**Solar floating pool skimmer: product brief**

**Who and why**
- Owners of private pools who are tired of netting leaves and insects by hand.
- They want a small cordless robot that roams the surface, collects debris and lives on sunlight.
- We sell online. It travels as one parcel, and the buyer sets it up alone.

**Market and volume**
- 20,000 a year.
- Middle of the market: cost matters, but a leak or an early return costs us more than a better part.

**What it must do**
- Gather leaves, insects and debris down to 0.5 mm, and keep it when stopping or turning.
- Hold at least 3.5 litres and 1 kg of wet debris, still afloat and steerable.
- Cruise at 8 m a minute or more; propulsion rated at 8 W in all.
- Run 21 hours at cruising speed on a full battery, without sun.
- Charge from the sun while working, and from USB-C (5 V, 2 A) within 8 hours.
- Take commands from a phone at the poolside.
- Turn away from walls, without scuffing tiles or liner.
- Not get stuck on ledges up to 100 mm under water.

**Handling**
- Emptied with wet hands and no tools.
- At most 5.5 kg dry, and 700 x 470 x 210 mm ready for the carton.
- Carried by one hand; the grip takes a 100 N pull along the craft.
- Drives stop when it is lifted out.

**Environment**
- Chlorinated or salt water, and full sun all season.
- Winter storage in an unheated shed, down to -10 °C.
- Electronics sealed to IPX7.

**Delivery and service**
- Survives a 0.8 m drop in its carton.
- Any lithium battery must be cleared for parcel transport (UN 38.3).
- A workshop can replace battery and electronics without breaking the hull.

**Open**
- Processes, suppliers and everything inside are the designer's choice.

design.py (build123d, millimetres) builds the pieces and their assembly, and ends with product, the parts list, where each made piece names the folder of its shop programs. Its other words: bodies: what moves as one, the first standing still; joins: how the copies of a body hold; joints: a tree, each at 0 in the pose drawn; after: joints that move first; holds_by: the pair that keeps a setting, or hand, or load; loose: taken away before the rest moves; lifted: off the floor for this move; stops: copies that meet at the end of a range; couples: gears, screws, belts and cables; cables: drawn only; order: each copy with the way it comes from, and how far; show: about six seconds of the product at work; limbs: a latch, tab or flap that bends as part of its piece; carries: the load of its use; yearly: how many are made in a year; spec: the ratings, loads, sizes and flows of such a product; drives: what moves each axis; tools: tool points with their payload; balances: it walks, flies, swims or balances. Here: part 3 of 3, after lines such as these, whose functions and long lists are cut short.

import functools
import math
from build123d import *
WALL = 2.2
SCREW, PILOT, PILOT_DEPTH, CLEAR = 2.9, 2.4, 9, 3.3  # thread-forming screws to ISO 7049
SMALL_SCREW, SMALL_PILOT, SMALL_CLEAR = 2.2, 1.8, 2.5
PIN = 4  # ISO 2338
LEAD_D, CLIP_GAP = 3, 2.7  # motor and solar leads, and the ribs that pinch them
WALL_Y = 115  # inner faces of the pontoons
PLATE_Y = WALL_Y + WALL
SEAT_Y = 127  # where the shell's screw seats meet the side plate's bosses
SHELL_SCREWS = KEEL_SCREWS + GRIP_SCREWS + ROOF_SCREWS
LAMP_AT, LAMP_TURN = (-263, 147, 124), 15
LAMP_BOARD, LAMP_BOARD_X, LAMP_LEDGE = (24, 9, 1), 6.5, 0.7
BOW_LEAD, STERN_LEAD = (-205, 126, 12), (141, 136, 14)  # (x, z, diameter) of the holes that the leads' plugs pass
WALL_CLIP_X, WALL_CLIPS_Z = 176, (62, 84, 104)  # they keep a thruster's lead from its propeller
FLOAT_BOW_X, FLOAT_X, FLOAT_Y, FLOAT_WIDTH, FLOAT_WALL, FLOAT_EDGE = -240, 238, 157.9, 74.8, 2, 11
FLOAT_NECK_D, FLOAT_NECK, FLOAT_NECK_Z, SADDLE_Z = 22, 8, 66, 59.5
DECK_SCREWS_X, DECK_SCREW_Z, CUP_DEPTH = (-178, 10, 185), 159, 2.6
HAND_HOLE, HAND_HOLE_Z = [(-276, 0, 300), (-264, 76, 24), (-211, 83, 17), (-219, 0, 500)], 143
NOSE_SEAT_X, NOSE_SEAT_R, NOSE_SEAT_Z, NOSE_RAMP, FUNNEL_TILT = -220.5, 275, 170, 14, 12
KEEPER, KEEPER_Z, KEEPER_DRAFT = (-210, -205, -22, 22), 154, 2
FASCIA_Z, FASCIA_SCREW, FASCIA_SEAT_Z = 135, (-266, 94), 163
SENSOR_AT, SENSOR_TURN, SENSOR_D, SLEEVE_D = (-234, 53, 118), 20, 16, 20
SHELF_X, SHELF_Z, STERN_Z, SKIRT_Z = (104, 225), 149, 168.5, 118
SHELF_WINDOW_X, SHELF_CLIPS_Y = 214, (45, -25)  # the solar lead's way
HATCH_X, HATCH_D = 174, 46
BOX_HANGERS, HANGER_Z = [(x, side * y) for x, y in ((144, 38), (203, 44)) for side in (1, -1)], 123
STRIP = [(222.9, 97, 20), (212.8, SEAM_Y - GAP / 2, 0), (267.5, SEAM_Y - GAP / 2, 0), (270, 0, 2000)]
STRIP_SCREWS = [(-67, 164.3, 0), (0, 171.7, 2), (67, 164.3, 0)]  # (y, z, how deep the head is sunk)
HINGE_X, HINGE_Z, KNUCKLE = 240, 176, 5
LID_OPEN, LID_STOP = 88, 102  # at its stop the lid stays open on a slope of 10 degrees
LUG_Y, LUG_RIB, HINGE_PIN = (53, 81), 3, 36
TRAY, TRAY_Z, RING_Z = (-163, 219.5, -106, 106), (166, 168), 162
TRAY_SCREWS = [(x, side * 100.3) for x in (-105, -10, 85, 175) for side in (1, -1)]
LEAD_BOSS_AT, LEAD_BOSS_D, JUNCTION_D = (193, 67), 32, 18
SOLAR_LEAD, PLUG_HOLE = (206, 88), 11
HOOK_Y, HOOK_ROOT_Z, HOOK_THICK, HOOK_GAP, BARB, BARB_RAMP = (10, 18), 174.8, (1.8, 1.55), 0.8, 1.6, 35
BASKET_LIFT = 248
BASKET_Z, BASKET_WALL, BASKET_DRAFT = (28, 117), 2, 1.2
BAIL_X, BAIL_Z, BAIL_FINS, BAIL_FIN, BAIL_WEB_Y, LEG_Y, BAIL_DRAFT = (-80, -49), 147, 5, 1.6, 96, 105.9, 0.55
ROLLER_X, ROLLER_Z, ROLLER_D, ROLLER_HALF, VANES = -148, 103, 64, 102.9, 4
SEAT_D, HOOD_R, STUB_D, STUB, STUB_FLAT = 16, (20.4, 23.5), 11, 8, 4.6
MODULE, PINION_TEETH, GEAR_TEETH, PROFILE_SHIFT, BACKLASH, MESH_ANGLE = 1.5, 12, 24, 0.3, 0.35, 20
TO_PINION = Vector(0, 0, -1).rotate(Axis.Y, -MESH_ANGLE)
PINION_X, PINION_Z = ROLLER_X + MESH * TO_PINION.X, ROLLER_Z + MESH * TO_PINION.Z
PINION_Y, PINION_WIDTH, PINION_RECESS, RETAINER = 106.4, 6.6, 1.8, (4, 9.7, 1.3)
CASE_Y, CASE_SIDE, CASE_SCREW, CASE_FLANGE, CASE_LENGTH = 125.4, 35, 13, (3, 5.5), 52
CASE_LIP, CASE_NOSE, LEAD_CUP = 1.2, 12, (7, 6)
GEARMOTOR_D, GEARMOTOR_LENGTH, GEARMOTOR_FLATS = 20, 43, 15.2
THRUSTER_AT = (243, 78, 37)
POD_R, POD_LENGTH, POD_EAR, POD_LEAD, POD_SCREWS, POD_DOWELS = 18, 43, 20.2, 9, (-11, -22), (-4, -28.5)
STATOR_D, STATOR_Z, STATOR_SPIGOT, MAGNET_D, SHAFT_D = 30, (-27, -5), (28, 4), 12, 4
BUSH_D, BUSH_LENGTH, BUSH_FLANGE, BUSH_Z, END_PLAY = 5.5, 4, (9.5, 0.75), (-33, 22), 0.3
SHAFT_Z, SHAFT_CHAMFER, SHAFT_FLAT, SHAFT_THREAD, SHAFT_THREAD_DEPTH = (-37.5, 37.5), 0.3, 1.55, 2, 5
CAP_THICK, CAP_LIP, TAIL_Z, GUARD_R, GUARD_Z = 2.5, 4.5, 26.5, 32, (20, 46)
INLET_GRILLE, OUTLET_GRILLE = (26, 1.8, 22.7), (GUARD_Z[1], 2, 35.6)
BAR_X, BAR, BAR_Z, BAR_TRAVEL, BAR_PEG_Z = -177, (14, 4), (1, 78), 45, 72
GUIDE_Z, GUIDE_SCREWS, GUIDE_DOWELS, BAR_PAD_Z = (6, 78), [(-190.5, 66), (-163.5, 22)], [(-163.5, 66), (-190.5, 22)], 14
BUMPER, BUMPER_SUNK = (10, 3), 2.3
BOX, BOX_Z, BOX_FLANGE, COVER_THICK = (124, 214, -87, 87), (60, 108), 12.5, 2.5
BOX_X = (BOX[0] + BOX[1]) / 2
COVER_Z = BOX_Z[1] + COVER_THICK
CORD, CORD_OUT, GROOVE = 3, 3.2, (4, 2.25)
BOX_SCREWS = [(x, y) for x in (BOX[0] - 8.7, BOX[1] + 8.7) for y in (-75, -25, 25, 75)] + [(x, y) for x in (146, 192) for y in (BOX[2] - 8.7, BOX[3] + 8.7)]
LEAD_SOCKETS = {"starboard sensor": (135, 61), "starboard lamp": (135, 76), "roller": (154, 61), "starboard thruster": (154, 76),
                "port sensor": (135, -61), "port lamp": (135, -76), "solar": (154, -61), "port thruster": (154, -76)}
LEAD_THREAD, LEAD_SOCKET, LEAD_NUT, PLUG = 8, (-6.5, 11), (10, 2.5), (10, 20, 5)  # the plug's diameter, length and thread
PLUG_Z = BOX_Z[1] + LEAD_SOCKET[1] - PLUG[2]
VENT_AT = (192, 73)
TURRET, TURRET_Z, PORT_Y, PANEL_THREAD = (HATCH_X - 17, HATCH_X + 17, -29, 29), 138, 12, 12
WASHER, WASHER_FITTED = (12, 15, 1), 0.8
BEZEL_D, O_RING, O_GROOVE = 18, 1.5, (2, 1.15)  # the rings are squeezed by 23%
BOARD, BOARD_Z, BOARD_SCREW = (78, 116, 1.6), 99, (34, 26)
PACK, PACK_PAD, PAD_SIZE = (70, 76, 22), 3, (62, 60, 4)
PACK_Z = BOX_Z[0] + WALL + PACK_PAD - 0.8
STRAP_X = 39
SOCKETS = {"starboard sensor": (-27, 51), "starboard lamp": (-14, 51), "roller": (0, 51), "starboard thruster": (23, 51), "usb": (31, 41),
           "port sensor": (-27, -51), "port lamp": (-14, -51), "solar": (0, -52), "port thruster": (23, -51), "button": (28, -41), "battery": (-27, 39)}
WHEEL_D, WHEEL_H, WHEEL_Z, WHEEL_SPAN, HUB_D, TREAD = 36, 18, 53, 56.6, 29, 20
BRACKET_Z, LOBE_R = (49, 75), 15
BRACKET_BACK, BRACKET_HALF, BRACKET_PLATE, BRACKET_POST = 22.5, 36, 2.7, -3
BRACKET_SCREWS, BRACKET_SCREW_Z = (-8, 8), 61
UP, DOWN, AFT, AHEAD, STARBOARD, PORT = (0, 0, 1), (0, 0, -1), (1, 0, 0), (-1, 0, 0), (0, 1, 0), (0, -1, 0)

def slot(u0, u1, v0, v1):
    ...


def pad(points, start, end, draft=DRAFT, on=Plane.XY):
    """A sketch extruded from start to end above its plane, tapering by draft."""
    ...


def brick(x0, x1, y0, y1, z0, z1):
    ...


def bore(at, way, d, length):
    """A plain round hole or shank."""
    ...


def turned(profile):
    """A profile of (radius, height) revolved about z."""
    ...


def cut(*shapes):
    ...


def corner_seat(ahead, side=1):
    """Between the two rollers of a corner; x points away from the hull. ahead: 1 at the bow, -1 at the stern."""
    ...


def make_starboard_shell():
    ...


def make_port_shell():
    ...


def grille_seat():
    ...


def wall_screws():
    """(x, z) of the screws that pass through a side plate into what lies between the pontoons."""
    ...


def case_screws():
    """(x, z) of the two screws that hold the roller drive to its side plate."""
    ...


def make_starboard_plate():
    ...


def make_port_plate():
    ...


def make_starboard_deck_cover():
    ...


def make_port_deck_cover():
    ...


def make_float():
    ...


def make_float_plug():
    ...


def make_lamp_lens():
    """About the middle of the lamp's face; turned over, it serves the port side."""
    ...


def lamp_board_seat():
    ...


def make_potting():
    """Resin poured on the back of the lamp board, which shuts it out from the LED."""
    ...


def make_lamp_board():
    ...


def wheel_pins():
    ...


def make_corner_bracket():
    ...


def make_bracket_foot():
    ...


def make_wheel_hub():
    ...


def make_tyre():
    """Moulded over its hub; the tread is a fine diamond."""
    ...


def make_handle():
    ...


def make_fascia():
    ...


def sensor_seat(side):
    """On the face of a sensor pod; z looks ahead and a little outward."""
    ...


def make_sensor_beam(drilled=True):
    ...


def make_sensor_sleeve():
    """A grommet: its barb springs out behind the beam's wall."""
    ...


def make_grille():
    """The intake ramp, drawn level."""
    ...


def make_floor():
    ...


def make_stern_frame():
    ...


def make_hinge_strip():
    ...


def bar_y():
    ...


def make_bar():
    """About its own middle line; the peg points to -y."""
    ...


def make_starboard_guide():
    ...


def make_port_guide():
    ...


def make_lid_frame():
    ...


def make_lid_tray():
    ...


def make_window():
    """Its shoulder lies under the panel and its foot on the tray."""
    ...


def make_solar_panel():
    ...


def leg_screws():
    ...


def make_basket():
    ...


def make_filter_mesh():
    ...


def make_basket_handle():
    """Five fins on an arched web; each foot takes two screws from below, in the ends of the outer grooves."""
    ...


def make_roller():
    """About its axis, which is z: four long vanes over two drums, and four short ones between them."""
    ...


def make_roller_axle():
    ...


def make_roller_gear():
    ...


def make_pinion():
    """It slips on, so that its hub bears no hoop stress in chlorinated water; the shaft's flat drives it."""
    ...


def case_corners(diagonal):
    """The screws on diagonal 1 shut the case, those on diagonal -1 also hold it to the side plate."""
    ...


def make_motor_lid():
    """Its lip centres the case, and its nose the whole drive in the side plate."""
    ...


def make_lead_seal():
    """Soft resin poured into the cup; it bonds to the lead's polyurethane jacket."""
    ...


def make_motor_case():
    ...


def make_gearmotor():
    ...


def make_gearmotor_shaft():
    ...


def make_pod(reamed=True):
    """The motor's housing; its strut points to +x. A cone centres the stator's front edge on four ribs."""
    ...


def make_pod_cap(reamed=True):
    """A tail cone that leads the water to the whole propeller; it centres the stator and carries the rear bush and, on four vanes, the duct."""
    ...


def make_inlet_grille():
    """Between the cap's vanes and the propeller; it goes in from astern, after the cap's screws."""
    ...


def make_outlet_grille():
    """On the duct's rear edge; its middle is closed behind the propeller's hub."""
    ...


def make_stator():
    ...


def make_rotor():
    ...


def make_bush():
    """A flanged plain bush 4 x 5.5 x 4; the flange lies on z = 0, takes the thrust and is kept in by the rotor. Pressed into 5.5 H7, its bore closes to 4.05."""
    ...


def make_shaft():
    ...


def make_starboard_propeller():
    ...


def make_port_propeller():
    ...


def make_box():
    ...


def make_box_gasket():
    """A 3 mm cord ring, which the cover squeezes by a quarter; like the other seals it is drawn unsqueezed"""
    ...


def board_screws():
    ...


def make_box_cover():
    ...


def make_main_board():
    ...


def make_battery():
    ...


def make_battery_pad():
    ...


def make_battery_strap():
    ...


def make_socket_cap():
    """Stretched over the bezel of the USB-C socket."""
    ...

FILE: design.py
# ---------------------------------------------------------------- bought parts, with z = 0 on the face that bears
def make_screw(d, length, head=None):
    """A pan head screw."""
    wide, high = head or {SCREW: (5.5, 2.4), SMALL_SCREW: (4.2, 1.8)}[d]
    with BuildPart() as screw:
        add(turned([(0, -length), (0.15 * d, -length), (d / 2, -length + 0.7 * d), (d / 2, 0), (wide / 2, 0), (wide / 2, high, 0.5 * high), (0, high)]))
        cut(brick(-0.27 * wide, 0.27 * wide, -0.3, 0.3, high / 2, high + 1), brick(-0.3, 0.3, -0.27 * wide, 0.27 * wide, high / 2, high + 1))
    return screw.part


def make_pin(length):
    """A hinge pin's knurl is left off"""
    with BuildPart() as pin:
        Cylinder(PIN / 2, length, align=(Align.CENTER, Align.CENTER, Align.MIN))
        chamfer(pin.edges().filter_by(GeomType.CIRCLE), 0.4)
    return pin.part


def make_ring(inside, outside, length):
    """A flat gasket, a lip seal or a push-on washer, without its lip or claws"""
    with BuildPart() as ring:
        with BuildSketch():
            Circle(outside / 2)
            Circle(inside / 2, mode=Mode.SUBTRACT)
        extrude(amount=length)
    return ring.part


def make_o_ring(inside):
    with BuildPart() as ring:
        Torus((inside + O_RING) / 2, O_RING / 2)
    return ring.part


def make_friction_pad():
    """The bar presses its dome in by 0.6, which gives about 10 N of friction."""
    d, high = BUMPER
    radius = (d * d / 4 + high * high) / (2 * high)
    with BuildPart() as bumper:
        with Locations((0, 0, radius - high)):
            Sphere(radius)
        split(bisect_by=Plane.XY, keep=Keep.BOTTOM)
    return bumper.part


def make_vent():
    """Its membrane lets air in and out of the box, but no water."""
    with BuildPart() as vent:
        with BuildSketch():
            RegularPolygon(8.5, 6, major_radius=False)
        extrude(amount=3.5)
        add(turned([(0, -8), (PANEL_THREAD / 2, -8), (PANEL_THREAD / 2, 3.5), (8, 3.5), (8, 7, 1.5), (0, 7)]))
        cut(bore((0, 0, -8), UP, 6.5, 11))
    return vent.part


def make_lock_nut(thread, flats, thick):
    with BuildPart() as nut:
        with BuildSketch():
            RegularPolygon(flats / 2, 6, major_radius=False)
            Circle(thread / 2, mode=Mode.SUBTRACT)
        extrude(amount=-thick)
    return nut.part


def make_lead_socket():
    """Fitted from inside, with an O-ring in its flange; its contacts and key are left off"""
    r, (tail, top), (wide, deep) = LEAD_THREAD / 2, LEAD_SOCKET, O_GROOVE
    with BuildPart() as socket:
        add(turned([(0, tail), (r, tail), (r, -2.5), (r + 3, -2.5), (r + 3, 0), (r + wide, 0), (r + wide, -deep), (r, -deep), (r, top), (r - 1.2, top), (r - 1.2, top - 5), (0, top - 5)]))
    return socket.part


def make_lead_plug():
    d, length, thread = PLUG
    with BuildPart() as plug:
        add(turned([(LEAD_THREAD / 2, 0), (d / 2, 0), (d / 2, 9), (d / 2 - 0.6, 9), (d / 2 - 0.8, length - 5), (2.6, length), (0, length), (0, thread), (LEAD_THREAD / 2, thread)]))
    return plug.part


def panel_body(length):
    """The profile of the button or the socket, from its tail to the underside of its bezel, which holds an O-ring."""
    r, (wide, deep) = PANEL_THREAD / 2, O_GROOVE
    return [(0, -length), (4.5, -length), (4.5, -11), (r, -11), (r, deep), (r + wide, deep), (r + wide, 0), (BEZEL_D / 2, 0)]


def make_button():
    with BuildPart() as button:
        add(turned([*panel_body(18), (BEZEL_D / 2, 2.6, 0.6), (4.8, 2.6), (4.8, 4.5, 0.8), (0, 4.5)]))
    return button.part


def make_socket():
    with BuildPart() as socket:
        add(turned([*panel_body(16), (BEZEL_D / 2, 4, 0.6), (0, 4)]))
        cut(pad(slot(-4.2, 4.2, -1.3, 1.3), -2.5, 5, 0))  # USB-C, 8.4 x 2.6
    return socket.part


def make_sensor():
    with BuildPart() as sensor:
        add(turned([(0, -18), (SENSOR_D / 2, -18), (SENSOR_D / 2, 0, 0.8), (0, 0)]))
    return sensor.part


# ---------------------------------------------------------------- where the copies stand
SIDES = {1: "starboard", -1: "port"}
CORNERS = [(ahead, side) for side in SIDES for ahead in (1, -1)]
LID_PLACE = Pos(HINGE_X, 0, HINGE_Z) * Rot(0, LID_OPEN, 0) * Pos(-HINGE_X, 0, -HINGE_Z)
BASKET_PLACE = Pos(0, 0, BASKET_LIFT)


def facing(at, way, x_dir=None):
    """A place whose z points that way."""
    return Plane(at, x_dir=x_dir, z_dir=way).location


def driven(at, way):
    """A screw's place: its head bears at `at`, and it is driven that way."""
    return facing(at, -Vector(way))


def thruster_seat(side):
    return facing((THRUSTER_AT[0], side * THRUSTER_AT[1], THRUSTER_AT[2]), AFT, (0, side, 0))


def axle_seat(side):
    return BASKET_PLACE * facing((ROLLER_X, side * ROLLER_HALF, ROLLER_Z), (0, side, 0), DOWN)


def drive_seat(y=CASE_Y, clocked=AFT):
    return facing((PINION_X, y, PINION_Z), STARBOARD, clocked)


def lamp_seat(side):
    return Location((LAMP_AT[0], side * LAMP_AT[1], LAMP_AT[2]), (90 - 90 * side, 0, 0))


def panel_holes():
    """On the box cover's outer face: the vent, the power button and the charging socket."""
    return [(*VENT_AT, COVER_Z), *((HATCH_X, y, TURRET_Z) for y in (-PORT_Y, PORT_Y))]


def wheel_seats():
    return [corner_seat(*corner) * Pos(x, y, WHEEL_Z + WHEEL_H / 2) for corner in CORNERS for x, y in wheel_pins()]

def screw_places():
    """The 2.9 x 9.5 screws, by what they fasten."""
    places = {}
    for side, name in SIDES.items():
        inward = (0, -side, 0)
        for member, spots in wall_screws().items():
            places[name, member] = [driven((x, side * PLATE_Y, z), inward) for x, z in spots]
        places[name, "shell"] = [driven((x, side * (SEAT_Y + WALL), z), inward) for x, z in SHELL_SCREWS]
        places[name, "deck"] = [driven((x, side * (WALL_Y + CUP_DEPTH), DECK_SCREW_Z), (0, side, 0)) for x in DECK_SCREWS_X]
        places[name, "axle"] = [axle_seat(side) * Pos(0, 0, WALL - STUB)]
    for corner in CORNERS:
        places[corner, "foot"] = [corner_seat(*corner) * driven((BRACKET_POST, 0, BRACKET_Z[0]), UP)]
        places[corner, "bracket"] = [corner_seat(*corner) * driven((-BRACKET_BACK - WALL, y, BRACKET_SCREW_Z), AFT) for y in BRACKET_SCREWS]
    places["fascia"] = [driven((FASCIA_SCREW[0], side * FASCIA_SCREW[1], FASCIA_SEAT_Z - WALL), UP) for side in SIDES]
    places["strip"] = [driven((STRIP[0][0] + sunk, y, z), AFT) for y, z, sunk in STRIP_SCREWS]
    places["cover"] = [driven((x, y, COVER_Z), DOWN) for x, y in BOX_SCREWS]
    places["hanger"] = [driven((x, y, HANGER_Z + WALL), DOWN) for x, y in BOX_HANGERS]
    places["case"] = [drive_seat() * Pos(x, y, CASE_FLANGE[1]) for x, y in case_corners(1)]
    places["leg"] = [BASKET_PLACE * driven((x, y, BASKET_Z[0]), UP) for x, y in leg_screws()]
    places["strap"] = [driven((BOX_X + side * STRAP_X, 0, PACK_Z + PACK[2] + WALL), DOWN) for side in SIDES]
    return places


def small_screw_places():
    """The 2.2 x 9.5 screws, by what they fasten."""
    places = {(name, "cap"): [thruster_seat(side) * Pos(0, y, CAP_THICK) for y in (POD_EAR, -POD_EAR)] for side, name in SIDES.items()}
    places["tray"] = [LID_PLACE * driven((x, y, TRAY_Z[0]), UP) for x, y in TRAY_SCREWS]
    places["board"] = [driven((x, y, BOARD_Z - BOARD[2]), UP) for x, y in board_screws()]
    for side, name in SIDES.items():
        for end, (foot, thick, r) in (("inlet", INLET_GRILLE), ("outlet", OUTLET_GRILLE)):
            places[name, end] = [thruster_seat(side) * Rot(0, 0, turn) * Pos(r, 0, foot + thick) for turn in (45, 225)]
    return places


def numbered(name, places):
    """The names of the copies in each set of places."""
    names, count = {}, 0
    for key, spots in places.items():
        names[key] = [f"{name}-{count + k + 1}" for k in range(len(spots))]
        count += len(spots)
    return names


if __name__ == "__main__":
    screw, long_screw, small_screw = make_screw(SCREW, 9.5), make_screw(SCREW, 13), make_screw(SMALL_SCREW, 9.5)
    prop_screw, wheel_pin, hinge_pin = make_screw(SHAFT_THREAD, 6, (4, 1.6)), make_pin(24), make_pin(HINGE_PIN)
    blown_float, plug, bar, friction_pad = make_float(), make_float_plug(), make_bar(), make_friction_pad()
    lens, lamp_board, potting, bezel_ring, nut = make_lamp_lens(), make_lamp_board(), make_potting(), make_o_ring(PANEL_THREAD), make_lock_nut(PANEL_THREAD, 15, 4)
    lead_socket, socket_ring, socket_nut, lead_plug = make_lead_socket(), make_o_ring(LEAD_THREAD), make_lock_nut(LEAD_THREAD, *LEAD_NUT), make_lead_plug()
    bracket, foot, hub, tyre, sleeve, sensor = make_corner_bracket(), make_bracket_foot(), make_wheel_hub(), make_tyre(), make_sensor_sleeve(), make_sensor()
    pod, cap, stator, rotor, bush, shaft = make_pod(), make_pod_cap(), make_stator(), make_rotor(), make_bush(), make_shaft()
    inlet_grille, outlet_grille = make_inlet_grille(), make_outlet_grille()
    assembly = Compound(children=[
        Location() * make_starboard_plate(),  # Starboard side plate-1
        Location() * make_port_plate(),  # Port side plate-1
        Location() * make_starboard_shell(),  # Starboard shell-1
        Location() * make_port_shell(),  # Port shell-1
        Location() * make_starboard_deck_cover(),  # Starboard deck cover-1
        Location() * make_port_deck_cover(),  # Port deck cover-1
        *[Pos(0, side * FLOAT_Y, 0) * blown_float for side in SIDES],  # Float
        *[facing((FLOAT_X + FLOAT_NECK, side * FLOAT_Y, FLOAT_NECK_Z), AFT) * plug for side in SIDES],  # Float plug
        *[lamp_seat(side) * lens for side in SIDES],  # Lamp lens
        *[lamp_seat(side) * lamp_board_seat() * lamp_board for side in SIDES],  # Lamp board
        *[lamp_seat(side) * potting for side in SIDES],  # Potting
        Location() * make_handle(),  # Handle-1
        Location() * make_fascia(),  # Fascia-1
        Location() * make_sensor_beam(),  # Sensor beam-1
        *[sensor_seat(side).location * sleeve for side in SIDES],  # Sensor sleeve
        *[sensor_seat(side).location * sensor for side in SIDES],  # Ultrasonic sensor
        grille_seat() * make_grille(),  # Grille-1
        Location() * make_floor(),  # Floor-1
        Location() * make_stern_frame(),  # Stern frame-1
        Location() * make_hinge_strip(),  # Hinge strip-1
        *[facing((HINGE_X, side * (LUG_Y[0] - 4), HINGE_Z), (0, side, 0)) * hinge_pin for side in SIDES],  # Hinge pin
        *[corner_seat(*corner) * bracket for corner in CORNERS],  # Corner bracket
        *[corner_seat(*corner) * foot for corner in CORNERS],  # Bracket foot
        *[place * Pos(0, 0, -12) * wheel_pin for place in wheel_seats()],  # Wheel pin
        *[place * hub for place in wheel_seats()],  # Wheel hub
        *[place * tyre for place in wheel_seats()],  # Tyre
        Location() * make_starboard_guide(),  # Starboard bar guide-1
        Location() * make_port_guide(),  # Port bar guide-1
        *[Location((BAR_X, side * sum(bar_y()) / 2, 0), (0, 0, 90 - 90 * side)) * bar for side in SIDES],  # Anti-stranding bar
        *[facing((BAR_X, side * (bar_y()[0] - BUMPER_SUNK), BAR_PAD_Z), (0, -side, 0)) * friction_pad for side in SIDES],  # Friction pad
        *[thruster_seat(side) * pod for side in SIDES],  # Motor pod
        *[thruster_seat(side) * cap for side in SIDES],  # Pod cap
        *[thruster_seat(side) * stator for side in SIDES],  # Stator
        *[thruster_seat(side) * rotor for side in SIDES],  # Rotor
        *[thruster_seat(side) * shaft for side in SIDES],  # Propeller shaft
        *[thruster_seat(side) * Location((0, 0, z), (turn, 0, 0)) * bush for side in SIDES for z, turn in zip(BUSH_Z, (0, 180))],  # Bush
        thruster_seat(1) * make_starboard_propeller(),  # Starboard propeller-1
        thruster_seat(-1) * make_port_propeller(),  # Port propeller-1
        *[thruster_seat(side) * Pos(0, 0, SHAFT_Z[1] + 2.5) * prop_screw for side in SIDES],  # Propeller screw
        *[thruster_seat(side) * inlet_grille for side in SIDES],  # Inlet grille
        *[thruster_seat(side) * outlet_grille for side in SIDES],  # Outlet grille
        drive_seat() * make_motor_lid(),  # Motor lid-1
        drive_seat() * make_motor_case(),  # Motor case-1
        drive_seat() * make_lead_seal(),  # Lead seal-1
        drive_seat() * make_gearmotor(),  # Gearmotor-1
        drive_seat(CASE_Y, TO_PINION) * make_gearmotor_shaft(),  # Gearmotor shaft-1
        drive_seat(CASE_Y - 2.2) * make_ring(SHAFT_D, 8, 2),  # Shaft seal-1
        drive_seat(CASE_Y + CASE_FLANGE[0] - O_GROOVE[1] / 2) * make_o_ring(25),  # O-ring-1
        drive_seat(PINION_Y, TO_PINION) * make_pinion(),  # Pinion-1
        drive_seat(PINION_Y + PINION_RECESS - RETAINER[2]) * make_ring(*RETAINER),  # Push-on washer-1
        *[driven((x, CASE_Y + CASE_FLANGE[1], z), PORT) * long_screw for x, z in case_screws()],  # Long screw
        Location() * make_box(),  # Electronics box-1
        Pos(0, 0, BOX_Z[1] - GROOVE[1] / 2) * make_box_gasket(),  # Box gasket-1
        Location() * make_box_cover(),  # Box cover-1
        facing((BOX_X, 0, BOARD_Z), DOWN, AFT) * make_main_board(),  # Main board-1
        Pos(BOX_X, 0, BOX_Z[0] + WALL) * make_battery_pad(),  # Battery pad-1
        Pos(BOX_X, 0, PACK_Z) * make_battery(),  # Battery-1
        Pos(BOX_X, 0, PACK_Z + PACK[2]) * make_battery_strap(),  # Battery strap-1
        Pos(*VENT_AT, COVER_Z + (WASHER_FITTED - WASHER[2]) / 2) * make_ring(*WASHER),  # Sealing washer-1
        Pos(*VENT_AT, COVER_Z + WASHER_FITTED) * make_vent(),  # Vent-1
        *[Pos(HATCH_X, y, TURRET_Z + O_GROOVE[1] / 2) * bezel_ring for y in (-PORT_Y, PORT_Y)],  # Bezel O-ring
        *[Pos(x, y, BOX_Z[1]) * lead_socket for x, y in LEAD_SOCKETS.values()],  # Lead socket
        *[Pos(x, y, BOX_Z[1] - O_GROOVE[1] / 2) * socket_ring for x, y in LEAD_SOCKETS.values()],  # Socket O-ring
        *[Pos(x, y, COVER_Z + LEAD_NUT[1]) * socket_nut for x, y in LEAD_SOCKETS.values()],  # Socket nut
        *[Pos(x, y, PLUG_Z) * lead_plug for x, y in LEAD_SOCKETS.values()],  # Lead plug
        *[Pos(x, y, z - COVER_THICK) * nut for x, y, z in panel_holes()],  # Lock nut
        Pos(HATCH_X, -PORT_Y, TURRET_Z) * make_button(),  # Power button-1
        Pos(HATCH_X, PORT_Y, TURRET_Z) * make_socket(),  # USB-C socket-1
        Pos(HATCH_X, PORT_Y, TURRET_Z) * make_socket_cap(),  # Socket cap-1
        LID_PLACE * make_lid_frame(),  # Lid frame-1
        LID_PLACE * make_lid_tray(),  # Lid tray-1
        LID_PLACE * make_solar_panel(),  # Solar panel-1
        LID_PLACE * make_window(),  # Window-1
        BASKET_PLACE * make_basket(),  # Basket-1
        BASKET_PLACE * make_basket_handle(),  # Basket handle-1
        BASKET_PLACE * make_filter_mesh(),  # Filter mesh-1
        BASKET_PLACE * facing((ROLLER_X, 0, ROLLER_Z), STARBOARD, DOWN) * make_roller(),  # Intake roller-1
        axle_seat(1) * make_roller_gear(),  # Roller gear-1
        axle_seat(-1) * make_roller_axle(),  # Roller axle-1
        *[place * screw for places in screw_places().values() for place in places],  # Screw
        *[place * small_screw for places in small_screw_places().values() for place in places],  # Small screw
    ])


# ---------------------------------------------------------------- the product
SCREWS, SMALL_SCREWS = numbered("Screw", screw_places()), numbered("Small screw", small_screw_places())
BLACK, WHITE = "#232426 plastic", "#f0f0f0 plastic"
THRUSTER = "brushless wet-rotor motor 7.2 V 4 W, potted stator and encapsulated magnet"
RESIN = "polyurethane potting resin, sealing compound"
GEARMOTOR = "geared DC motor 20 mm, 7.2 V 1 W, 31:1, 160 rpm, D-shaft 4 x 22"


def made(folder, material="ASA", finish=BLACK, **more):
    return {"folder": folder, "material": material, "finish": finish, **more}


def panel_thread(male, start, end, d=PANEL_THREAD, pitch=1.5):
    return [{"male": male, "d": d, "pitch": pitch, "from": [0, 0, start], "to": [0, 0, end]}]


def xyz(place, at=(0, 0, 0)):
    return [round(v, 2) for v in (place * Pos(at)).position]


def copies(name, first, last):
    return [f"{name}-{k}" for k in range(first, last + 1)]


def each_lead(name):
    return copies(name, 1, len(LEAD_SOCKETS))


def put(names, way=None, travel=30, **more):
    step = {"put": [names] if isinstance(names, str) else list(names), **more}
    return step | {"from": [round(v, 4) for v in way], "travel": travel} if way else step


def group(name, *steps):
    return {"group": name, "steps": list(steps)}


def thruster_steps(n, name):
    return [
        group(f"{name} rotor", put(f"Propeller shaft-{n}"), put(f"Rotor-{n}", AHEAD, 45)),
        group(f"{name} cap", put(f"Pod cap-{n}"), put(f"Bush-{2 * n}", AHEAD, 10)),
        group(f"{name} thruster", put(f"Motor pod-{n}"), put(f"Bush-{2 * n - 1}", AFT, 50), put(f"Stator-{n}", AFT, 40), put(f"@{name} rotor", AFT, 50), put(f"@{name} cap", AFT),
              put(SMALL_SCREWS[name, "cap"], AFT, 40), put(f"Inlet grille-{n}", AFT), put(SMALL_SCREWS[name, "inlet"], AFT),
              put(f"{name.title()} propeller-1", AFT), put(f"Propeller screw-{n}", AFT), put(f"Outlet grille-{n}", AFT), put(SMALL_SCREWS[name, "outlet"], AFT)),
    ]


def corner_steps(k, corner):
    wheels = (2 * k + 1, 2 * k + 2)
    return [
        *(group(f"wheel {n}", put(f"Wheel hub-{n}"), put(f"Tyre-{n}", in_place="poured")) for n in wheels),
        group(f"corner {k + 1}", put(f"Corner bracket-{k + 1}"), put([f"Wheel pin-{n}" for n in wheels], DOWN), *(put(f"@wheel {n}", DOWN) for n in wheels),
              put(f"Bracket foot-{k + 1}", DOWN, 10), put(SCREWS[corner, "foot"], DOWN, 15)),
    ]


def pontoon_steps(n, side, name):
    out, inward, title = (0, side, 0), (0, -side, 0), name.title()
    drive = [put("@roller drive", out, 40), put(copies("Long screw", 1, 2), out, 70), put("Pinion-1", inward, 15), put("Push-on washer-1", inward, 10)] if side > 0 else []
    corners = [(k, corner, Vector(xyz(corner_seat(*corner), AFT)) - Vector(xyz(corner_seat(*corner)))) for k, corner in enumerate(CORNERS) if corner[1] == side]
    return [
        group(f"{name} guide", put(f"{title} bar guide-1"), put(f"Friction pad-{n}", out, 10), put(f"Anti-stranding bar-{n}", out, 10)),
        group(f"{name} wall", put(f"{title} side plate-1"), put(f"@{name} guide", inward, 20), put(SCREWS[name, "guide"], out), put(f"@{name} thruster", inward, 20), put(SCREWS[name, "pod"], out), *drive),
        group(f"{name} float", put(f"Float-{n}"), put(f"Float plug-{n}", AFT, 10)),
        group(f"{name} lamp", put(f"Lamp lens-{n}"), put(f"Lamp board-{n}", AFT, 10), put(f"Potting-{n}", in_place="poured")),
        group(f"{name} shell", put(f"{title} shell-1"), put(f"@{name} lamp", AHEAD),
              *(step for k, corner, way in corners for step in (put(f"@corner {k + 1}", way.normalized(), 40), put(SCREWS[corner, "bracket"], -way.normalized(), 15)))),
    ]


def order():
    steps = [step for n, name in enumerate(SIDES.values(), 1) for step in thruster_steps(n, name)]
    steps += [step for k, corner in enumerate(CORNERS) for step in corner_steps(k, corner)]
    steps += [group("roller drive", put("Motor lid-1"), put("Shaft seal-1", PORT, 10), put("O-ring-1", STARBOARD, 10), put(["Gearmotor-1", "Gearmotor shaft-1"], STARBOARD),
                    put("Motor case-1", STARBOARD, 55), put(SCREWS["case"], STARBOARD, 70), put("Lead seal-1", in_place="poured"))]
    steps += [step for n, (side, name) in enumerate(SIDES.items(), 1) for step in pontoon_steps(n, side, name)]
    steps += [
        group("box cover", put("Box cover-1"), put(["Sealing washer-1", *copies("Bezel O-ring", 1, 2)], UP, 40), put(["Vent-1", "Power button-1", "USB-C socket-1"], UP), put(copies("Lock nut", 1, 3), DOWN, 40), put("Socket cap-1", UP, 10),
              put(each_lead("Socket O-ring"), DOWN, 15), put(each_lead("Lead socket"), DOWN, 25), put(each_lead("Socket nut"), UP, 15),
              put("Main board-1", DOWN, 15), put(SMALL_SCREWS["board"], DOWN, 15)),
        group("box", put("Electronics box-1"), put("Battery pad-1", UP, 60), put("Battery-1", UP, 60), put("Battery strap-1", UP), put(SCREWS["strap"], UP, 40), put("Box gasket-1", UP, 10),
              put("@box cover", UP), put(SCREWS["cover"], UP, 40)),
        group("bow", put("Handle-1"), put("Fascia-1", DOWN, 50), put(SCREWS["fascia"], DOWN, 40)),
        group("sensors", put("Sensor beam-1"), *(put(f"{piece}-{n}", sensor_seat(side).z_dir) for piece in ("Sensor sleeve", "Ultrasonic sensor") for n, side in enumerate(SIDES, 1))),
        put("@starboard wall"),
    ]
    members = {"floor": "Floor-1", "grille": "Grille-1", "beam": "@sensors", "handle": "@bow", "stern": "Stern frame-1"}
    for member, piece in members.items():
        steps += [put(piece, PORT, 60), put(SCREWS["starboard", member], STARBOARD)]
    steps += [put("@port wall", PORT, 90), put([screw for member in members for screw in SCREWS["port", member]], PORT)]
    for side, name in SIDES.items():
        steps += [put(f"@{name} float", (0, side, 0), 80), put(f"@{name} shell", (0, side, 0), 100), put(SCREWS[name, "shell"], (0, side, 0), 90),
                  put(f"{name.title()} deck cover-1", UP), put(SCREWS[name, "deck"], (0, -side, 0), 20)]
    lid_up = Vector(math.sin(math.radians(LID_OPEN)), 0, math.cos(math.radians(LID_OPEN)))
    return steps + [
        group("lid", put("Lid frame-1"), put("Solar panel-1", lid_up), put("Window-1", -lid_up, 60), put("Lid tray-1", -lid_up, 60), put(SMALL_SCREWS["tray"], -lid_up),
              put("Hinge strip-1", DOWN), put("Hinge pin-1", STARBOARD, 70), put("Hinge pin-2", PORT, 70)),
        put("@lid", UP), put(SCREWS["strip"], path=[[-70, 0, 0], [0, 0, 60]]),
        # the box goes in and comes out through the well, shut and leak-tested; the leads are plugged in before it passes under the shelf's skirt
        group("plugged box", put("@box"), put(each_lead("Lead plug"), UP, 15)),
        put("@plugged box", path=[[0, 0, -4], [-20, 0, 0], [0, 0, -24], [-121, 0, 0], [0, 0, 170]]), put(SCREWS["hanger"], path=[[0, 0, 40], [-70, 0, 0], [0, 0, 30]]),
        group("basket", put("Basket-1"), put("Filter mesh-1", DOWN, 80), put("Intake roller-1", UP, 60), put("Roller gear-1", STARBOARD, 20), put("Roller axle-1", PORT, 20), put(SCREWS["starboard", "axle"], STARBOARD),
              put(SCREWS["port", "axle"], PORT), put("Basket handle-1", UP, 100), put(SCREWS["leg"], DOWN, 15)),
        put("@basket", UP, 50),
    ]


def hull_way(*points):
    """A cable's way in the hull: each point is (x, y, z, direction)."""
    return [["hull", [x, y, z], list(way)] for x, y, z, way in points]


def into_plug(name):
    """Down into a lead's plug on the box cover."""
    return hull_way((*LEAD_SOCKETS[name], PLUG_Z + PLUG[1], DOWN))


def pigtail(name):
    """From a socket in the box cover round to its plug on the main board."""
    (x, y), (u, v) = LEAD_SOCKETS[name], SOCKETS[name]
    way, plug = Vector(BOX_X + u - x, v - y), BOARD_Z - BOARD[2] - 6
    return hull_way((x, y, BOX_Z[1] + LEAD_SOCKET[0], DOWN), (x, y, plug, DOWN), (x + way.X / 2, y + way.Y / 2, plug - min(way.length / 2, 14), way.normalized()), (BOX_X + u, v, plug, UP))


def cables():
    def lead(d, through, colour="black"):
        return {"d": d, "finish": f"{colour} rubber", "through": through}

    leads, (bow_x, bow_z, _), (stern_x, stern_z, _) = [], BOW_LEAD, STERN_LEAD
    arch, channel, high = PLUG_Z + PLUG[1] + 9, WALL_Y + 9, 142  # over the plugs; along the top of a pontoon
    clipped = WALL_Y - LEAD_D / 2 - 0.3
    for side, name in SIDES.items():
        out, inward = (0, side, 0), (0, -side, 0)
        x, y, z = xyz(thruster_seat(side), (POD_LEAD, 0, STATOR_Z[0]))
        socket_x, socket_y = LEAD_SOCKETS[f"{name} thruster"]
        leads.append(lead(LEAD_D, hull_way((x, y, z, AHEAD), (x - 15, y, z, AHEAD), (x - 30, side * 101, z + 3, (-0.6, side * 0.7, 0.4)), (WALL_CLIP_X, side * clipped, WALL_CLIPS_Z[0] - 4, UP),
                                           (WALL_CLIP_X, side * clipped, WALL_CLIPS_Z[-1] + 4, UP), (WALL_CLIP_X + 12, side * 101, 130, (0.3, -side * 0.8, 0.5)),
                                           (WALL_CLIP_X + 2, side * 84, 139, (-0.9, -side * 0.4, 0.2)), (socket_x + 9, socket_y, arch, AHEAD)) + into_plug(f"{name} thruster")))
        seat = sensor_seat(side)
        back = seat.origin - seat.z_dir * 18
        starts = {"sensor": hull_way((*back, -seat.z_dir), (bow_x, side * 58, SENSOR_AT[2] + 3, out), (bow_x, side * 100, bow_z, out), (bow_x, side * PLATE_Y, bow_z, out), (bow_x + 14, side * (channel + 4), bow_z + 8, (0.87, 0, 0.5))),
                  "lamp": hull_way((LAMP_AT[0] + LAMP_BOARD_X + 1, side * (LAMP_AT[1] - 6), LAMP_AT[2], AFT), (LAMP_AT[0] + 30, side * (LAMP_AT[1] - 7), LAMP_AT[2], AFT), (bow_x + 7, side * (channel + 10), bow_z + 10, (0.94, 0, 0.34)))}
        for shift, (part, start) in zip((-1.3, 1.3), starts.items()):
            socket_x, socket_y = LEAD_SOCKETS[f"{name} {part}"]
            run = hull_way((-140, side * channel, high + shift, AFT), (stern_x - 36, side * channel, high + shift, AFT), (stern_x - 12, side * (channel + 1), stern_z + shift, AFT), (stern_x - 2.5, side * WALL_Y, stern_z + shift, inward))
            bight = hull_way((stern_x - 11, side * 103, 126 + 2 * shift, (-0.6, 0, -0.8)), (stern_x - 22, side * 96, 118.5 + 2 * shift, (-0.7, -side * 0.7, 0)),
                             (socket_x - 20, socket_y + side * 4, 129, (0, -side * 0.5, 0.87)), (socket_x - 9, socket_y, arch, AFT))
            leads.append(lead(2.4, start + run + bight + into_plug(f"{name} {part}")))
    motor_end, cup = CASE_Y + CASE_FLANGE[0] + GEARMOTOR_LENGTH, CASE_Y + CASE_LENGTH + LEAD_CUP[1]
    socket_x, socket_y = LEAD_SOCKETS["roller"]
    leads.append(lead(LEAD_D, hull_way((PINION_X, motor_end, PINION_Z, STARBOARD), (PINION_X, cup, PINION_Z, STARBOARD), (PINION_X, cup + 9, PINION_Z + 9, UP), (PINION_X, cup, PINION_Z + 18, PORT),
                                       (PINION_X, motor_end - 4, PINION_Z + 14.5, PORT), (PINION_X + 8, channel + 18, 116, (0.3, -0.6, 0.74)), (-95, channel, high + 4.5, AFT), (stern_x - 30, channel, high + 4.5, AFT),
                                       (stern_x - 8, channel + 4, stern_z + 5, AFT), (stern_x + 2.5, WALL_Y, stern_z + 1, PORT), (stern_x + 3, 94, 122, PORT), (stern_x + 3, 72, 128, (0, -0.8, 0.6)),
                                       (socket_x - 9, socket_y - 2, arch - 1, (0.7, -0.2, 0.7))) + into_plug("roller")))
    start, (x, y), z = LEAD_BOSS_AT[0] - JUNCTION_D / 2, SOLAR_LEAD, TRAY_Z[1] + 4
    in_lid = [((start, LEAD_BOSS_AT[1], z), AHEAD), ((start - 11, y - 10, z), STARBOARD), ((start, y + 1, z), AFT), ((x - 10, y, z + 1), AFT), ((x, y, TRAY_Z[0]), DOWN)]  # round a rib, which takes the pull
    (socket_x, socket_y), under = LEAD_SOCKETS["solar"], SHELF_Z - WALL - LEAD_D / 2 - 0.3
    leads.append(lead(LEAD_D, [["lid", xyz(LID_PLACE, at), xyz(Rot(0, LID_OPEN, 0), way)] for at, way in in_lid]
                      + hull_way((SHELF_WINDOW_X - 6, y, 180, DOWN), (SHELF_WINDOW_X, y, SHELF_Z, DOWN), (SHELF_WINDOW_X, y - 14, 136, PORT), (SHELF_WINDOW_X, SHELF_CLIPS_Y[0] + 5, under, PORT),
                                 (SHELF_WINDOW_X, SHELF_CLIPS_Y[1] - 5, under, PORT), (SHELF_WINDOW_X, -68, 132, PORT), (SHELF_WINDOW_X - 14, -82, 124, AHEAD),
                                 (socket_x + 28, -68, 128, (-0.7, 0.5, 0.5)), (socket_x + 9, socket_y, arch, AHEAD)) + into_plug("solar")))
    leads += [lead(LEAD_D, pigtail(name)) for name in LEAD_SOCKETS]
    plug, edge = BOARD_Z - BOARD[2] - 6, BOX_X + BOARD[0] / 2 + 1.8
    for side, part, depth, wires in ((-1, "button", 18, ("red", "black")), (1, "usb", 16, ("red", "white", "green", "black"))):
        u, v = SOCKETS[part]
        for k, colour in enumerate(wires):
            shift = 1.7 * (k - (len(wires) - 1) / 2)
            leads.append(lead(1.5, hull_way((HATCH_X, side * PORT_Y + shift, TURRET_Z - depth, DOWN), (HATCH_X + 12, side * (PORT_Y + 3) + shift, BOARD_Z + 4, AFT),
                                            (edge - 7, side * 35 + shift, BOARD_Z + 4, (0.7, side * 0.7, 0)), (edge, side * 42 + shift, BOARD_Z - 4, DOWN),
                                            ((edge + BOX_X + u) / 2, side * 43 + shift, plug - 9, AHEAD), (BOX_X + u + shift, v, plug, UP)), colour))
    # the battery's lead is 160 long, so that it is plugged in with the cover lying beside the tub
    (u, v), low = SOCKETS["battery"], PACK_Z + 5
    leads.append(lead(LEAD_D, hull_way((BOX_X + 12, PACK[1] / 2, PACK_Z + 13, STARBOARD), (BOX_X + 22, 54, low + 3, (0.7, 0.7, 0)), (BOX_X + 32, 68, low, STARBOARD), (BOX_X + 20, 80, low, AHEAD),
                                       (BOX_X - 26, 80, low, AHEAD), (BOX_X - 38, 67, low, PORT), (BOX_X + u - 3, v + 8, PACK_Z + 12, (0.3, -0.7, 0.65)), (BOX_X + u, v, plug, UP))))
    return leads


product = {
    "name": "Solar floating pool skimmer",
    "yearly": 20000,
    "pieces": {
        "Starboard side plate": made("starboard_plate"),
        "Port side plate": made("port_plate"),
        "Starboard shell": made("starboard_shell"),
        "Port shell": made("port_shell"),
        "Starboard deck cover": made("starboard_deck_cover", finish=WHITE),
        "Port deck cover": made("port_deck_cover", finish=WHITE),
        "Float": made("float", "HDPE"),
        "Float plug": made("float_plug", "HDPE"),
        "Lamp lens": made("lamp_lens", "PC", "#35d61a plastic"),
        "Lamp board": {"folder": "lamp_board", "material": "FR4"},
        "Handle": made("handle", finish=WHITE),
        "Fascia": made("fascia", finish="#3a3b3d plastic"),
        "Sensor beam": made("sensor_beam"),
        "Sensor sleeve": made("sensor_sleeve", "silicone", "black rubber"),
        "Grille": made("grille", "PP"),
        "Floor": made("floor", "PP"),
        "Stern frame": made("stern_frame"),
        "Hinge strip": made("hinge_strip", finish=WHITE),
        "Corner bracket": made("corner_bracket", "PP-GF30"),
        "Bracket foot": made("bracket_foot", "PP-GF30"),
        "Wheel hub": made("wheel_hub", "acetal (POM)"),
        "Tyre": made("tyre", "TPU", "black rubber"),
        "Starboard bar guide": made("starboard_guide"),
        "Port bar guide": made("port_guide"),
        "Anti-stranding bar": made("bar", "acetal (POM)"),
        "Motor pod": made("pod"),
        "Pod cap": made("pod_cap"),
        "Inlet grille": made("inlet_grille"),
        "Outlet grille": made("outlet_grille"),
        "Propeller shaft": made("shaft", "stainless steel 316", "stainless steel", threads=[{"male": False, "d": SHAFT_THREAD, "pitch": 0.4, "from": [0, 0, SHAFT_Z[1]], "to": [0, 0, SHAFT_Z[1] - SHAFT_THREAD_DEPTH]}]),
        "Starboard propeller": made("starboard_propeller", "PP-GF30"),
        "Port propeller": made("port_propeller", "PP-GF30"),
        "Motor lid": made("motor_lid"),
        "Motor case": made("motor_case"),
        "Pinion": made("pinion", "acetal (POM)"),
        "Electronics box": made("box", "PC-ABS V0"),
        "Box cover": made("box_cover", "PC-ABS V0"),
        "Box gasket": made("box_gasket", "silicone", "black rubber"),
        "Main board": {"folder": "main_board", "material": "FR4"},
        "Battery pad": made("battery_pad", "foam", "grey foam"),
        "Battery strap": made("battery_strap", "PC-ABS V0"),
        "Socket cap": made("socket_cap", "silicone", "black rubber"),
        "Lid frame": made("lid_frame"),
        "Lid tray": made("lid_tray"),
        "Window": made("window", "PC", "clear"),
        "Basket": made("basket", "PP impact copolymer"),
        "Basket handle": made("basket_handle", "PP impact copolymer"),
        "Filter mesh": made("filter_mesh", "PP", "clear"),
        "Intake roller": made("roller", "PP impact copolymer"),
        "Roller gear": made("roller_gear", "acetal (POM)"),
        "Roller axle": made("roller_axle", "acetal (POM)"),
        "Solar panel": {"bought": "solar panel 10 W 18 V, two 9 V strings in series, ETFE laminate 372 x 192 with junction box", "finish": "#12161f plastic", "grams": 340},
        "Battery": {"bought": "lithium-ion pack 7.2 V 6400 mAh, 2S2P 18650, with protection, balancing and a thermistor for each charger", "finish": "blue plastic", "grams": 205},
        "Stator": {"bought": THRUSTER, "finish": "black plastic", "grams": 52},
        "Rotor": {"bought": THRUSTER, "finish": "grey plastic", "grams": 13},
        "Bush": {"bought": "flanged plain bush 4 x 5.5 x 4 for an H7 seat, water-lubricated polymer", "material": "PTFE", "finish": "grey plastic", "grams": 0.2},
        "Gearmotor": {"bought": GEARMOTOR, "finish": "zinc steel", "grams": 42},
        "Gearmotor shaft": {"bought": GEARMOTOR, "finish": "stainless steel", "grams": 3},
        "Push-on washer": {"bought": "push-on retaining clip for a 4 mm shaft, 9.7 x 1.3", "material": "stainless steel 316", "finish": "stainless steel", "grams": 0.1},
        "Shaft seal": {"bought": "greased lip seal 4 x 8 x 2", "material": "rubber EPDM", "finish": "black rubber", "grams": 0.2},
        "O-ring": {"bought": "ORING 25x1.5", "material": "rubber EPDM"},
        "Bezel O-ring": {"bought": "ORING 12x1.5", "material": "rubber EPDM"},
        "Friction pad": {"bought": "self-adhesive domed bumper 10 x 3, 65 Shore A", "material": "rubber EPDM", "finish": "black rubber", "grams": 0.2},
        "Potting": {"bought": RESIN, "finish": "black plastic", "grams": 0.5},
        "Lead seal": {"bought": RESIN, "finish": "black plastic", "grams": 0.3},
        "Ultrasonic sensor": {"bought": "sealed ultrasonic transducer 40 kHz, 16 mm, 140 V peak to peak, on a screened two-core lead", "finish": "black plastic", "grams": 8},
        "Power button": {"bought": "sealed latching push button switch M12, IP67, 24 V 2 A", "finish": "black plastic", "grams": 6, "threads": panel_thread(True, 0, -11)},
        "USB-C socket": {"bought": "sealed USB-C panel socket M12, IP67, 5 V 3 A, four wires, with 5.1 k pull-downs on CC1 and CC2", "finish": "black plastic", "grams": 5, "threads": panel_thread(True, 0, -11)},
        "Vent": {"bought": "breather vent M12 with ePTFE membrane, IP67", "material": "PA6", "finish": "black plastic", "grams": 2, "threads": panel_thread(True, 0, -8)},
        "Lead socket": {"bought": "sealed panel connector M8 x 1, keyed, three poles, IP67, 4 A, rear mounted, with wires", "material": "PA6", "finish": "black plastic", "grams": 2.5,
                        "threads": panel_thread(True, 0, LEAD_SOCKET[1], LEAD_THREAD, 1)},
        "Socket O-ring": {"bought": "ORING 8x1.5", "material": "rubber EPDM"},
        "Socket nut": {"bought": "panel nut M8 x 1", "material": "PA6", "finish": "black plastic", "grams": 0.1, "threads": panel_thread(False, 0, -LEAD_NUT[1], LEAD_THREAD, 1)},
        "Lead plug": {"bought": "sealed cable connector M8 x 1, keyed, three poles, IP67, 4 A", "material": "PA6", "finish": "black plastic", "grams": 2.5, "threads": panel_thread(False, 0, PLUG[2], LEAD_THREAD, 1)},
        "Sealing washer": {"bought": "flat gasket 12 x 15 x 1 for an M12 thread", "material": "rubber EPDM", "finish": "black rubber", "grams": 0.1},
        "Lock nut": {"bought": "lock nut M12 x 1.5", "material": "PA6", "finish": "black plastic", "grams": 0.5, "threads": panel_thread(False, 0, -4)},
        "Hinge pin": {"bought": f"knurled hinge pin 4 x {HINGE_PIN}, barbed knurl 4 long at one end", "material": "stainless steel 316", "finish": "stainless steel", "grams": 3.6},
        "Wheel pin": {"bought": "ISO2338 4x24", "material": "stainless steel 316"},
        "Screw": {"bought": "TAPPING 2.9x9.5", "material": "stainless steel 316", "finish": "blackened steel"},
        "Long screw": {"bought": "TAPPING 2.9x13", "material": "stainless steel 316"},
        "Small screw": {"bought": "TAPPING 2.2x9.5", "material": "stainless steel 316", "finish": "blackened steel"},
        "Propeller screw": {"bought": "ISO7045 M2x6", "material": "stainless steel 316"},
    },

    "bodies": {
        "hull": ["Starboard side plate-1"],
        "lid": ["Lid frame-1", "Lid tray-1", "Solar panel-1", "Window-1", *SMALL_SCREWS["tray"]],
        "basket": ["Basket-1", "Basket handle-1", "Filter mesh-1", *SCREWS["leg"]],
        "roller": ["Intake roller-1", "Roller gear-1", "Roller axle-1", *SCREWS["starboard", "axle"], *SCREWS["port", "axle"]],
        "pinion": ["Pinion-1", "Gearmotor shaft-1", "Push-on washer-1"],
        "socket cap": ["Socket cap-1"],
        **{f"{name} propeller": [f"{name.title()} propeller-1", f"Propeller shaft-{n}", f"Rotor-{n}", f"Propeller screw-{n}"] for n, name in enumerate(SIDES.values(), 1)},
        **{f"{name} bar": [f"Anti-stranding bar-{n}"] for n, name in enumerate(SIDES.values(), 1)},
        **{f"guide roller {n}": [f"Wheel hub-{n}", f"Tyre-{n}"] for n in range(1, 9)},
    },
    "joins": [
        *(join for n, name in enumerate(SIDES.values(), 1) for join in (
            [f"Float plug-{n}", f"Float-{n}", "weld"], [f"Lamp lens-{n}", f"{name.title()} shell-1", "glue"], [f"Lamp board-{n}", f"Lamp lens-{n}", "glue"],
            [f"Potting-{n}", f"Lamp lens-{n}", "glue"], [f"Lamp board-{n}", f"Potting-{n}", "glue"],
            [f"Sensor sleeve-{n}", "Sensor beam-1", "press"], [f"Ultrasonic sensor-{n}", f"Sensor sleeve-{n}", "press"], [f"Hinge pin-{n}", "Hinge strip-1", "press"],
            [f"Friction pad-{n}", f"{name.title()} bar guide-1", "glue"], [f"Stator-{n}", f"Motor pod-{n}", "glue"], [f"Rotor-{n}", f"Propeller shaft-{n}", "glue"],
            [f"Bush-{2 * n - 1}", f"Motor pod-{n}", "press"], [f"Bush-{2 * n}", f"Pod cap-{n}", "press"])),
        *([f"Propeller screw-{n}", f"Propeller shaft-{n}", "glue"] for n in (1, 2)),  # thread locker, since both propellers reverse; the shaft's flat carries the torque
        *([f"Tyre-{n}", f"Wheel hub-{n}", "overmould"] for n in range(1, 9)),
        ["Shaft seal-1", "Motor lid-1", "press"], ["Lead seal-1", "Motor case-1", "glue"], ["Push-on washer-1", "Gearmotor shaft-1", "clamp"],
        ["Solar panel-1", "Lid frame-1", "glue"], ["Battery pad-1", "Electronics box-1", "glue"], ["Filter mesh-1", "Basket-1", "weld"],
    ],
    "joints": [
        {"name": "lid", "type": "hinge", "on": "hull", "moves": "lid", "at": [HINGE_X, 0, HINGE_Z], "axis": STARBOARD, "range": [-LID_OPEN, LID_STOP - LID_OPEN], "after": {"basket": -BASKET_LIFT, "latch": 5}, "holds_by": "hand"},
        {"name": "basket", "type": "slide", "on": "hull", "moves": "basket", "at": [sum(BAIL_X) / 2, 0, BAIL_Z + BASKET_LIFT], "axis": UP, "range": [-BASKET_LIFT, 0], "loose": True},
        {"name": "socket cap", "type": "slide", "on": "hull", "moves": "socket cap", "at": [HATCH_X, PORT_Y, TURRET_Z], "axis": UP, "range": [0, 10], "loose": True},
        # the roller is driven only while the basket is seated; lifted, its gear is out of mesh and it turns freely
        {"name": "roller", "type": "hinge", "on": "basket", "moves": "roller", "at": [ROLLER_X, 0, ROLLER_Z + BASKET_LIFT], "axis": PORT, "after": {"basket": -BASKET_LIFT}},
        {"name": "roller drive", "type": "hinge", "on": "hull", "moves": "pinion", "at": [PINION_X, PINION_Y, PINION_Z], "axis": STARBOARD, "after": {"basket": -BASKET_LIFT}},
        *({"name": f"{name} propeller", "type": "hinge", "on": "hull", "moves": f"{name} propeller", "at": xyz(thruster_seat(side)), "axis": AFT} for side, name in SIDES.items()),
        *({"name": f"{name} bar", "type": "slide", "on": "hull", "moves": f"{name} bar", "at": [BAR_X, side * sum(bar_y()) / 2, BAR_PEG_Z], "axis": DOWN, "range": [0, BAR_TRAVEL], "lifted": True,
           "holds_by": [f"Friction pad-{n}", f"Anti-stranding bar-{n}"]} for n, (side, name) in enumerate(SIDES.items(), 1)),
        *({"name": f"guide roller {n}", "type": "hinge", "on": "hull", "moves": f"guide roller {n}", "at": xyz(place), "axis": UP} for n, place in enumerate(wheel_seats(), 1)),
    ],
    # no hand works the latch: the keeper's wall pushes the hooks aside by their ramps
    "limbs": [{"name": "latch", "of": "Lid frame-1", "box": [[KEEPER[0] - BARB - 0.2, -HOOK_Y[1] - 1, KEEPER_Z - 7], [KEEPER[0] + 4.5, HOOK_Y[1] + 1, HOOK_ROOT_Z]],
               "at": xyz(LID_PLACE, (KEEPER[0] + HOOK_GAP + 2, 0, HOOK_ROOT_Z)), "axis": PORT, "range": [0, 5.5]}],
    "stops": [
        {"joint": "lid", "at": LID_STOP - LID_OPEN, "between": ["Lid frame-1", "Hinge strip-1"]},
        {"joint": "lid", "at": -LID_OPEN, "between": ["Lid frame-1", "Handle-1"]},
        {"joint": "basket", "at": -BASKET_LIFT, "between": ["Basket-1", "Starboard side plate-1"]},
        *({"joint": f"{name} bar", "at": end, "between": [f"Anti-stranding bar-{n}", f"{name.title()} bar guide-1"]} for n, name in enumerate(SIDES.values(), 1) for end in (0, BAR_TRAVEL)),
    ],
    "couples": [{"follows": "roller", "drive": "roller drive", "ratio": PINION_TEETH / GEAR_TEETH, "between": ["Roller gear-1", "Pinion-1"]}],
    "drives": [
        *({"joint": f"{name} propeller", "by": [f"Stator-{n}", f"Rotor-{n}"], "rated": 0.012, "peak": 0.025, "speed": 12000} for n, name in enumerate(SIDES.values(), 1)),
        {"joint": "roller drive", "by": ["Gearmotor-1", "Gearmotor shaft-1"], "rated": 0.03, "peak": 0.12, "speed": 960},
    ],
    "tools": [{"on": "Basket-1", "at": [sum(BAIL_X) / 2, 0, BASKET_Z[0] + BASKET_LIFT + 20], "payload_kg": 1}],
    "balances": True,  # it swims
    # Supply rails, all on the main board:
    #   battery 7.2 V, 5 A fuse; the solar panel (18 V, 0.56 A) feeds it through a 1 A charger, and USB-C (5 V) through another, which takes 1.9 A at most;
    #   motor rail 7.2 V, 3 A, behind a transistor that the power button switches, so that the button stops all drives; logic 3.3 V, 0.25 A, from the motor rail.
    # Each thruster (0.55 A, 1.2 A peak) has a sensorless three-phase driver and a three-core lead; it is stopped when it is caught or runs dry.
    # The roller motor (0.15 A, 0.5 A peak) has two cores and an H-bridge with a shunt and a resettable fuse; on a jam it backs off and stops.
    # An accelerometer on the board stops all drives when the robot is lifted or tilted.
    # Each ultrasonic transducer has two cores to its own transformer and amplifier, and each lamp two cores from the lamp transistor.
    # Each lead ends in a keyed M8 plug on the box cover, with a bight that lets the box come forward into the well.
    "cables": cables(),
    "order": order(),
    "show": [
        {"move": {"basket": -BASKET_LIFT}, "seconds": 1},
        {"move": {"roller drive": 720, "starboard propeller": -1440, "port propeller": 1440, "latch": 5}, "seconds": 1.5, "steady": True},
        {"move": {"lid": -LID_OPEN}, "seconds": 1},
        {"move": {"latch": 0, "starboard bar": BAR_TRAVEL, "port bar": BAR_TRAVEL}, "light": True, "seconds": 0.6},
        {"move": {"roller drive": 1800, "starboard propeller": -4320, "port propeller": 4320, **{f"guide roller {n}": 360 for n in range(1, 9)}}, "seconds": 2, "steady": True},
    ],
    "carries": [{"on": ["Basket-1"], "newtons": 10}],
    # The 8 W are both thrusters at full speed; the 21 hours hold at cruising speed, 2.2 W in all. The rating is IPX7, with none for dust
    "spec": {"grams": 5000, "size": [630, 420, None], "volts": 7.2, "watts": 8, "ip": 67, "run_hours": 21,
             "loads": [{"on": "Handle-1", "newtons": 100, "way": AHEAD, "at": [HAND_HOLE[0][0] + 8, 0, NOSE_SEAT_Z]}]},
}
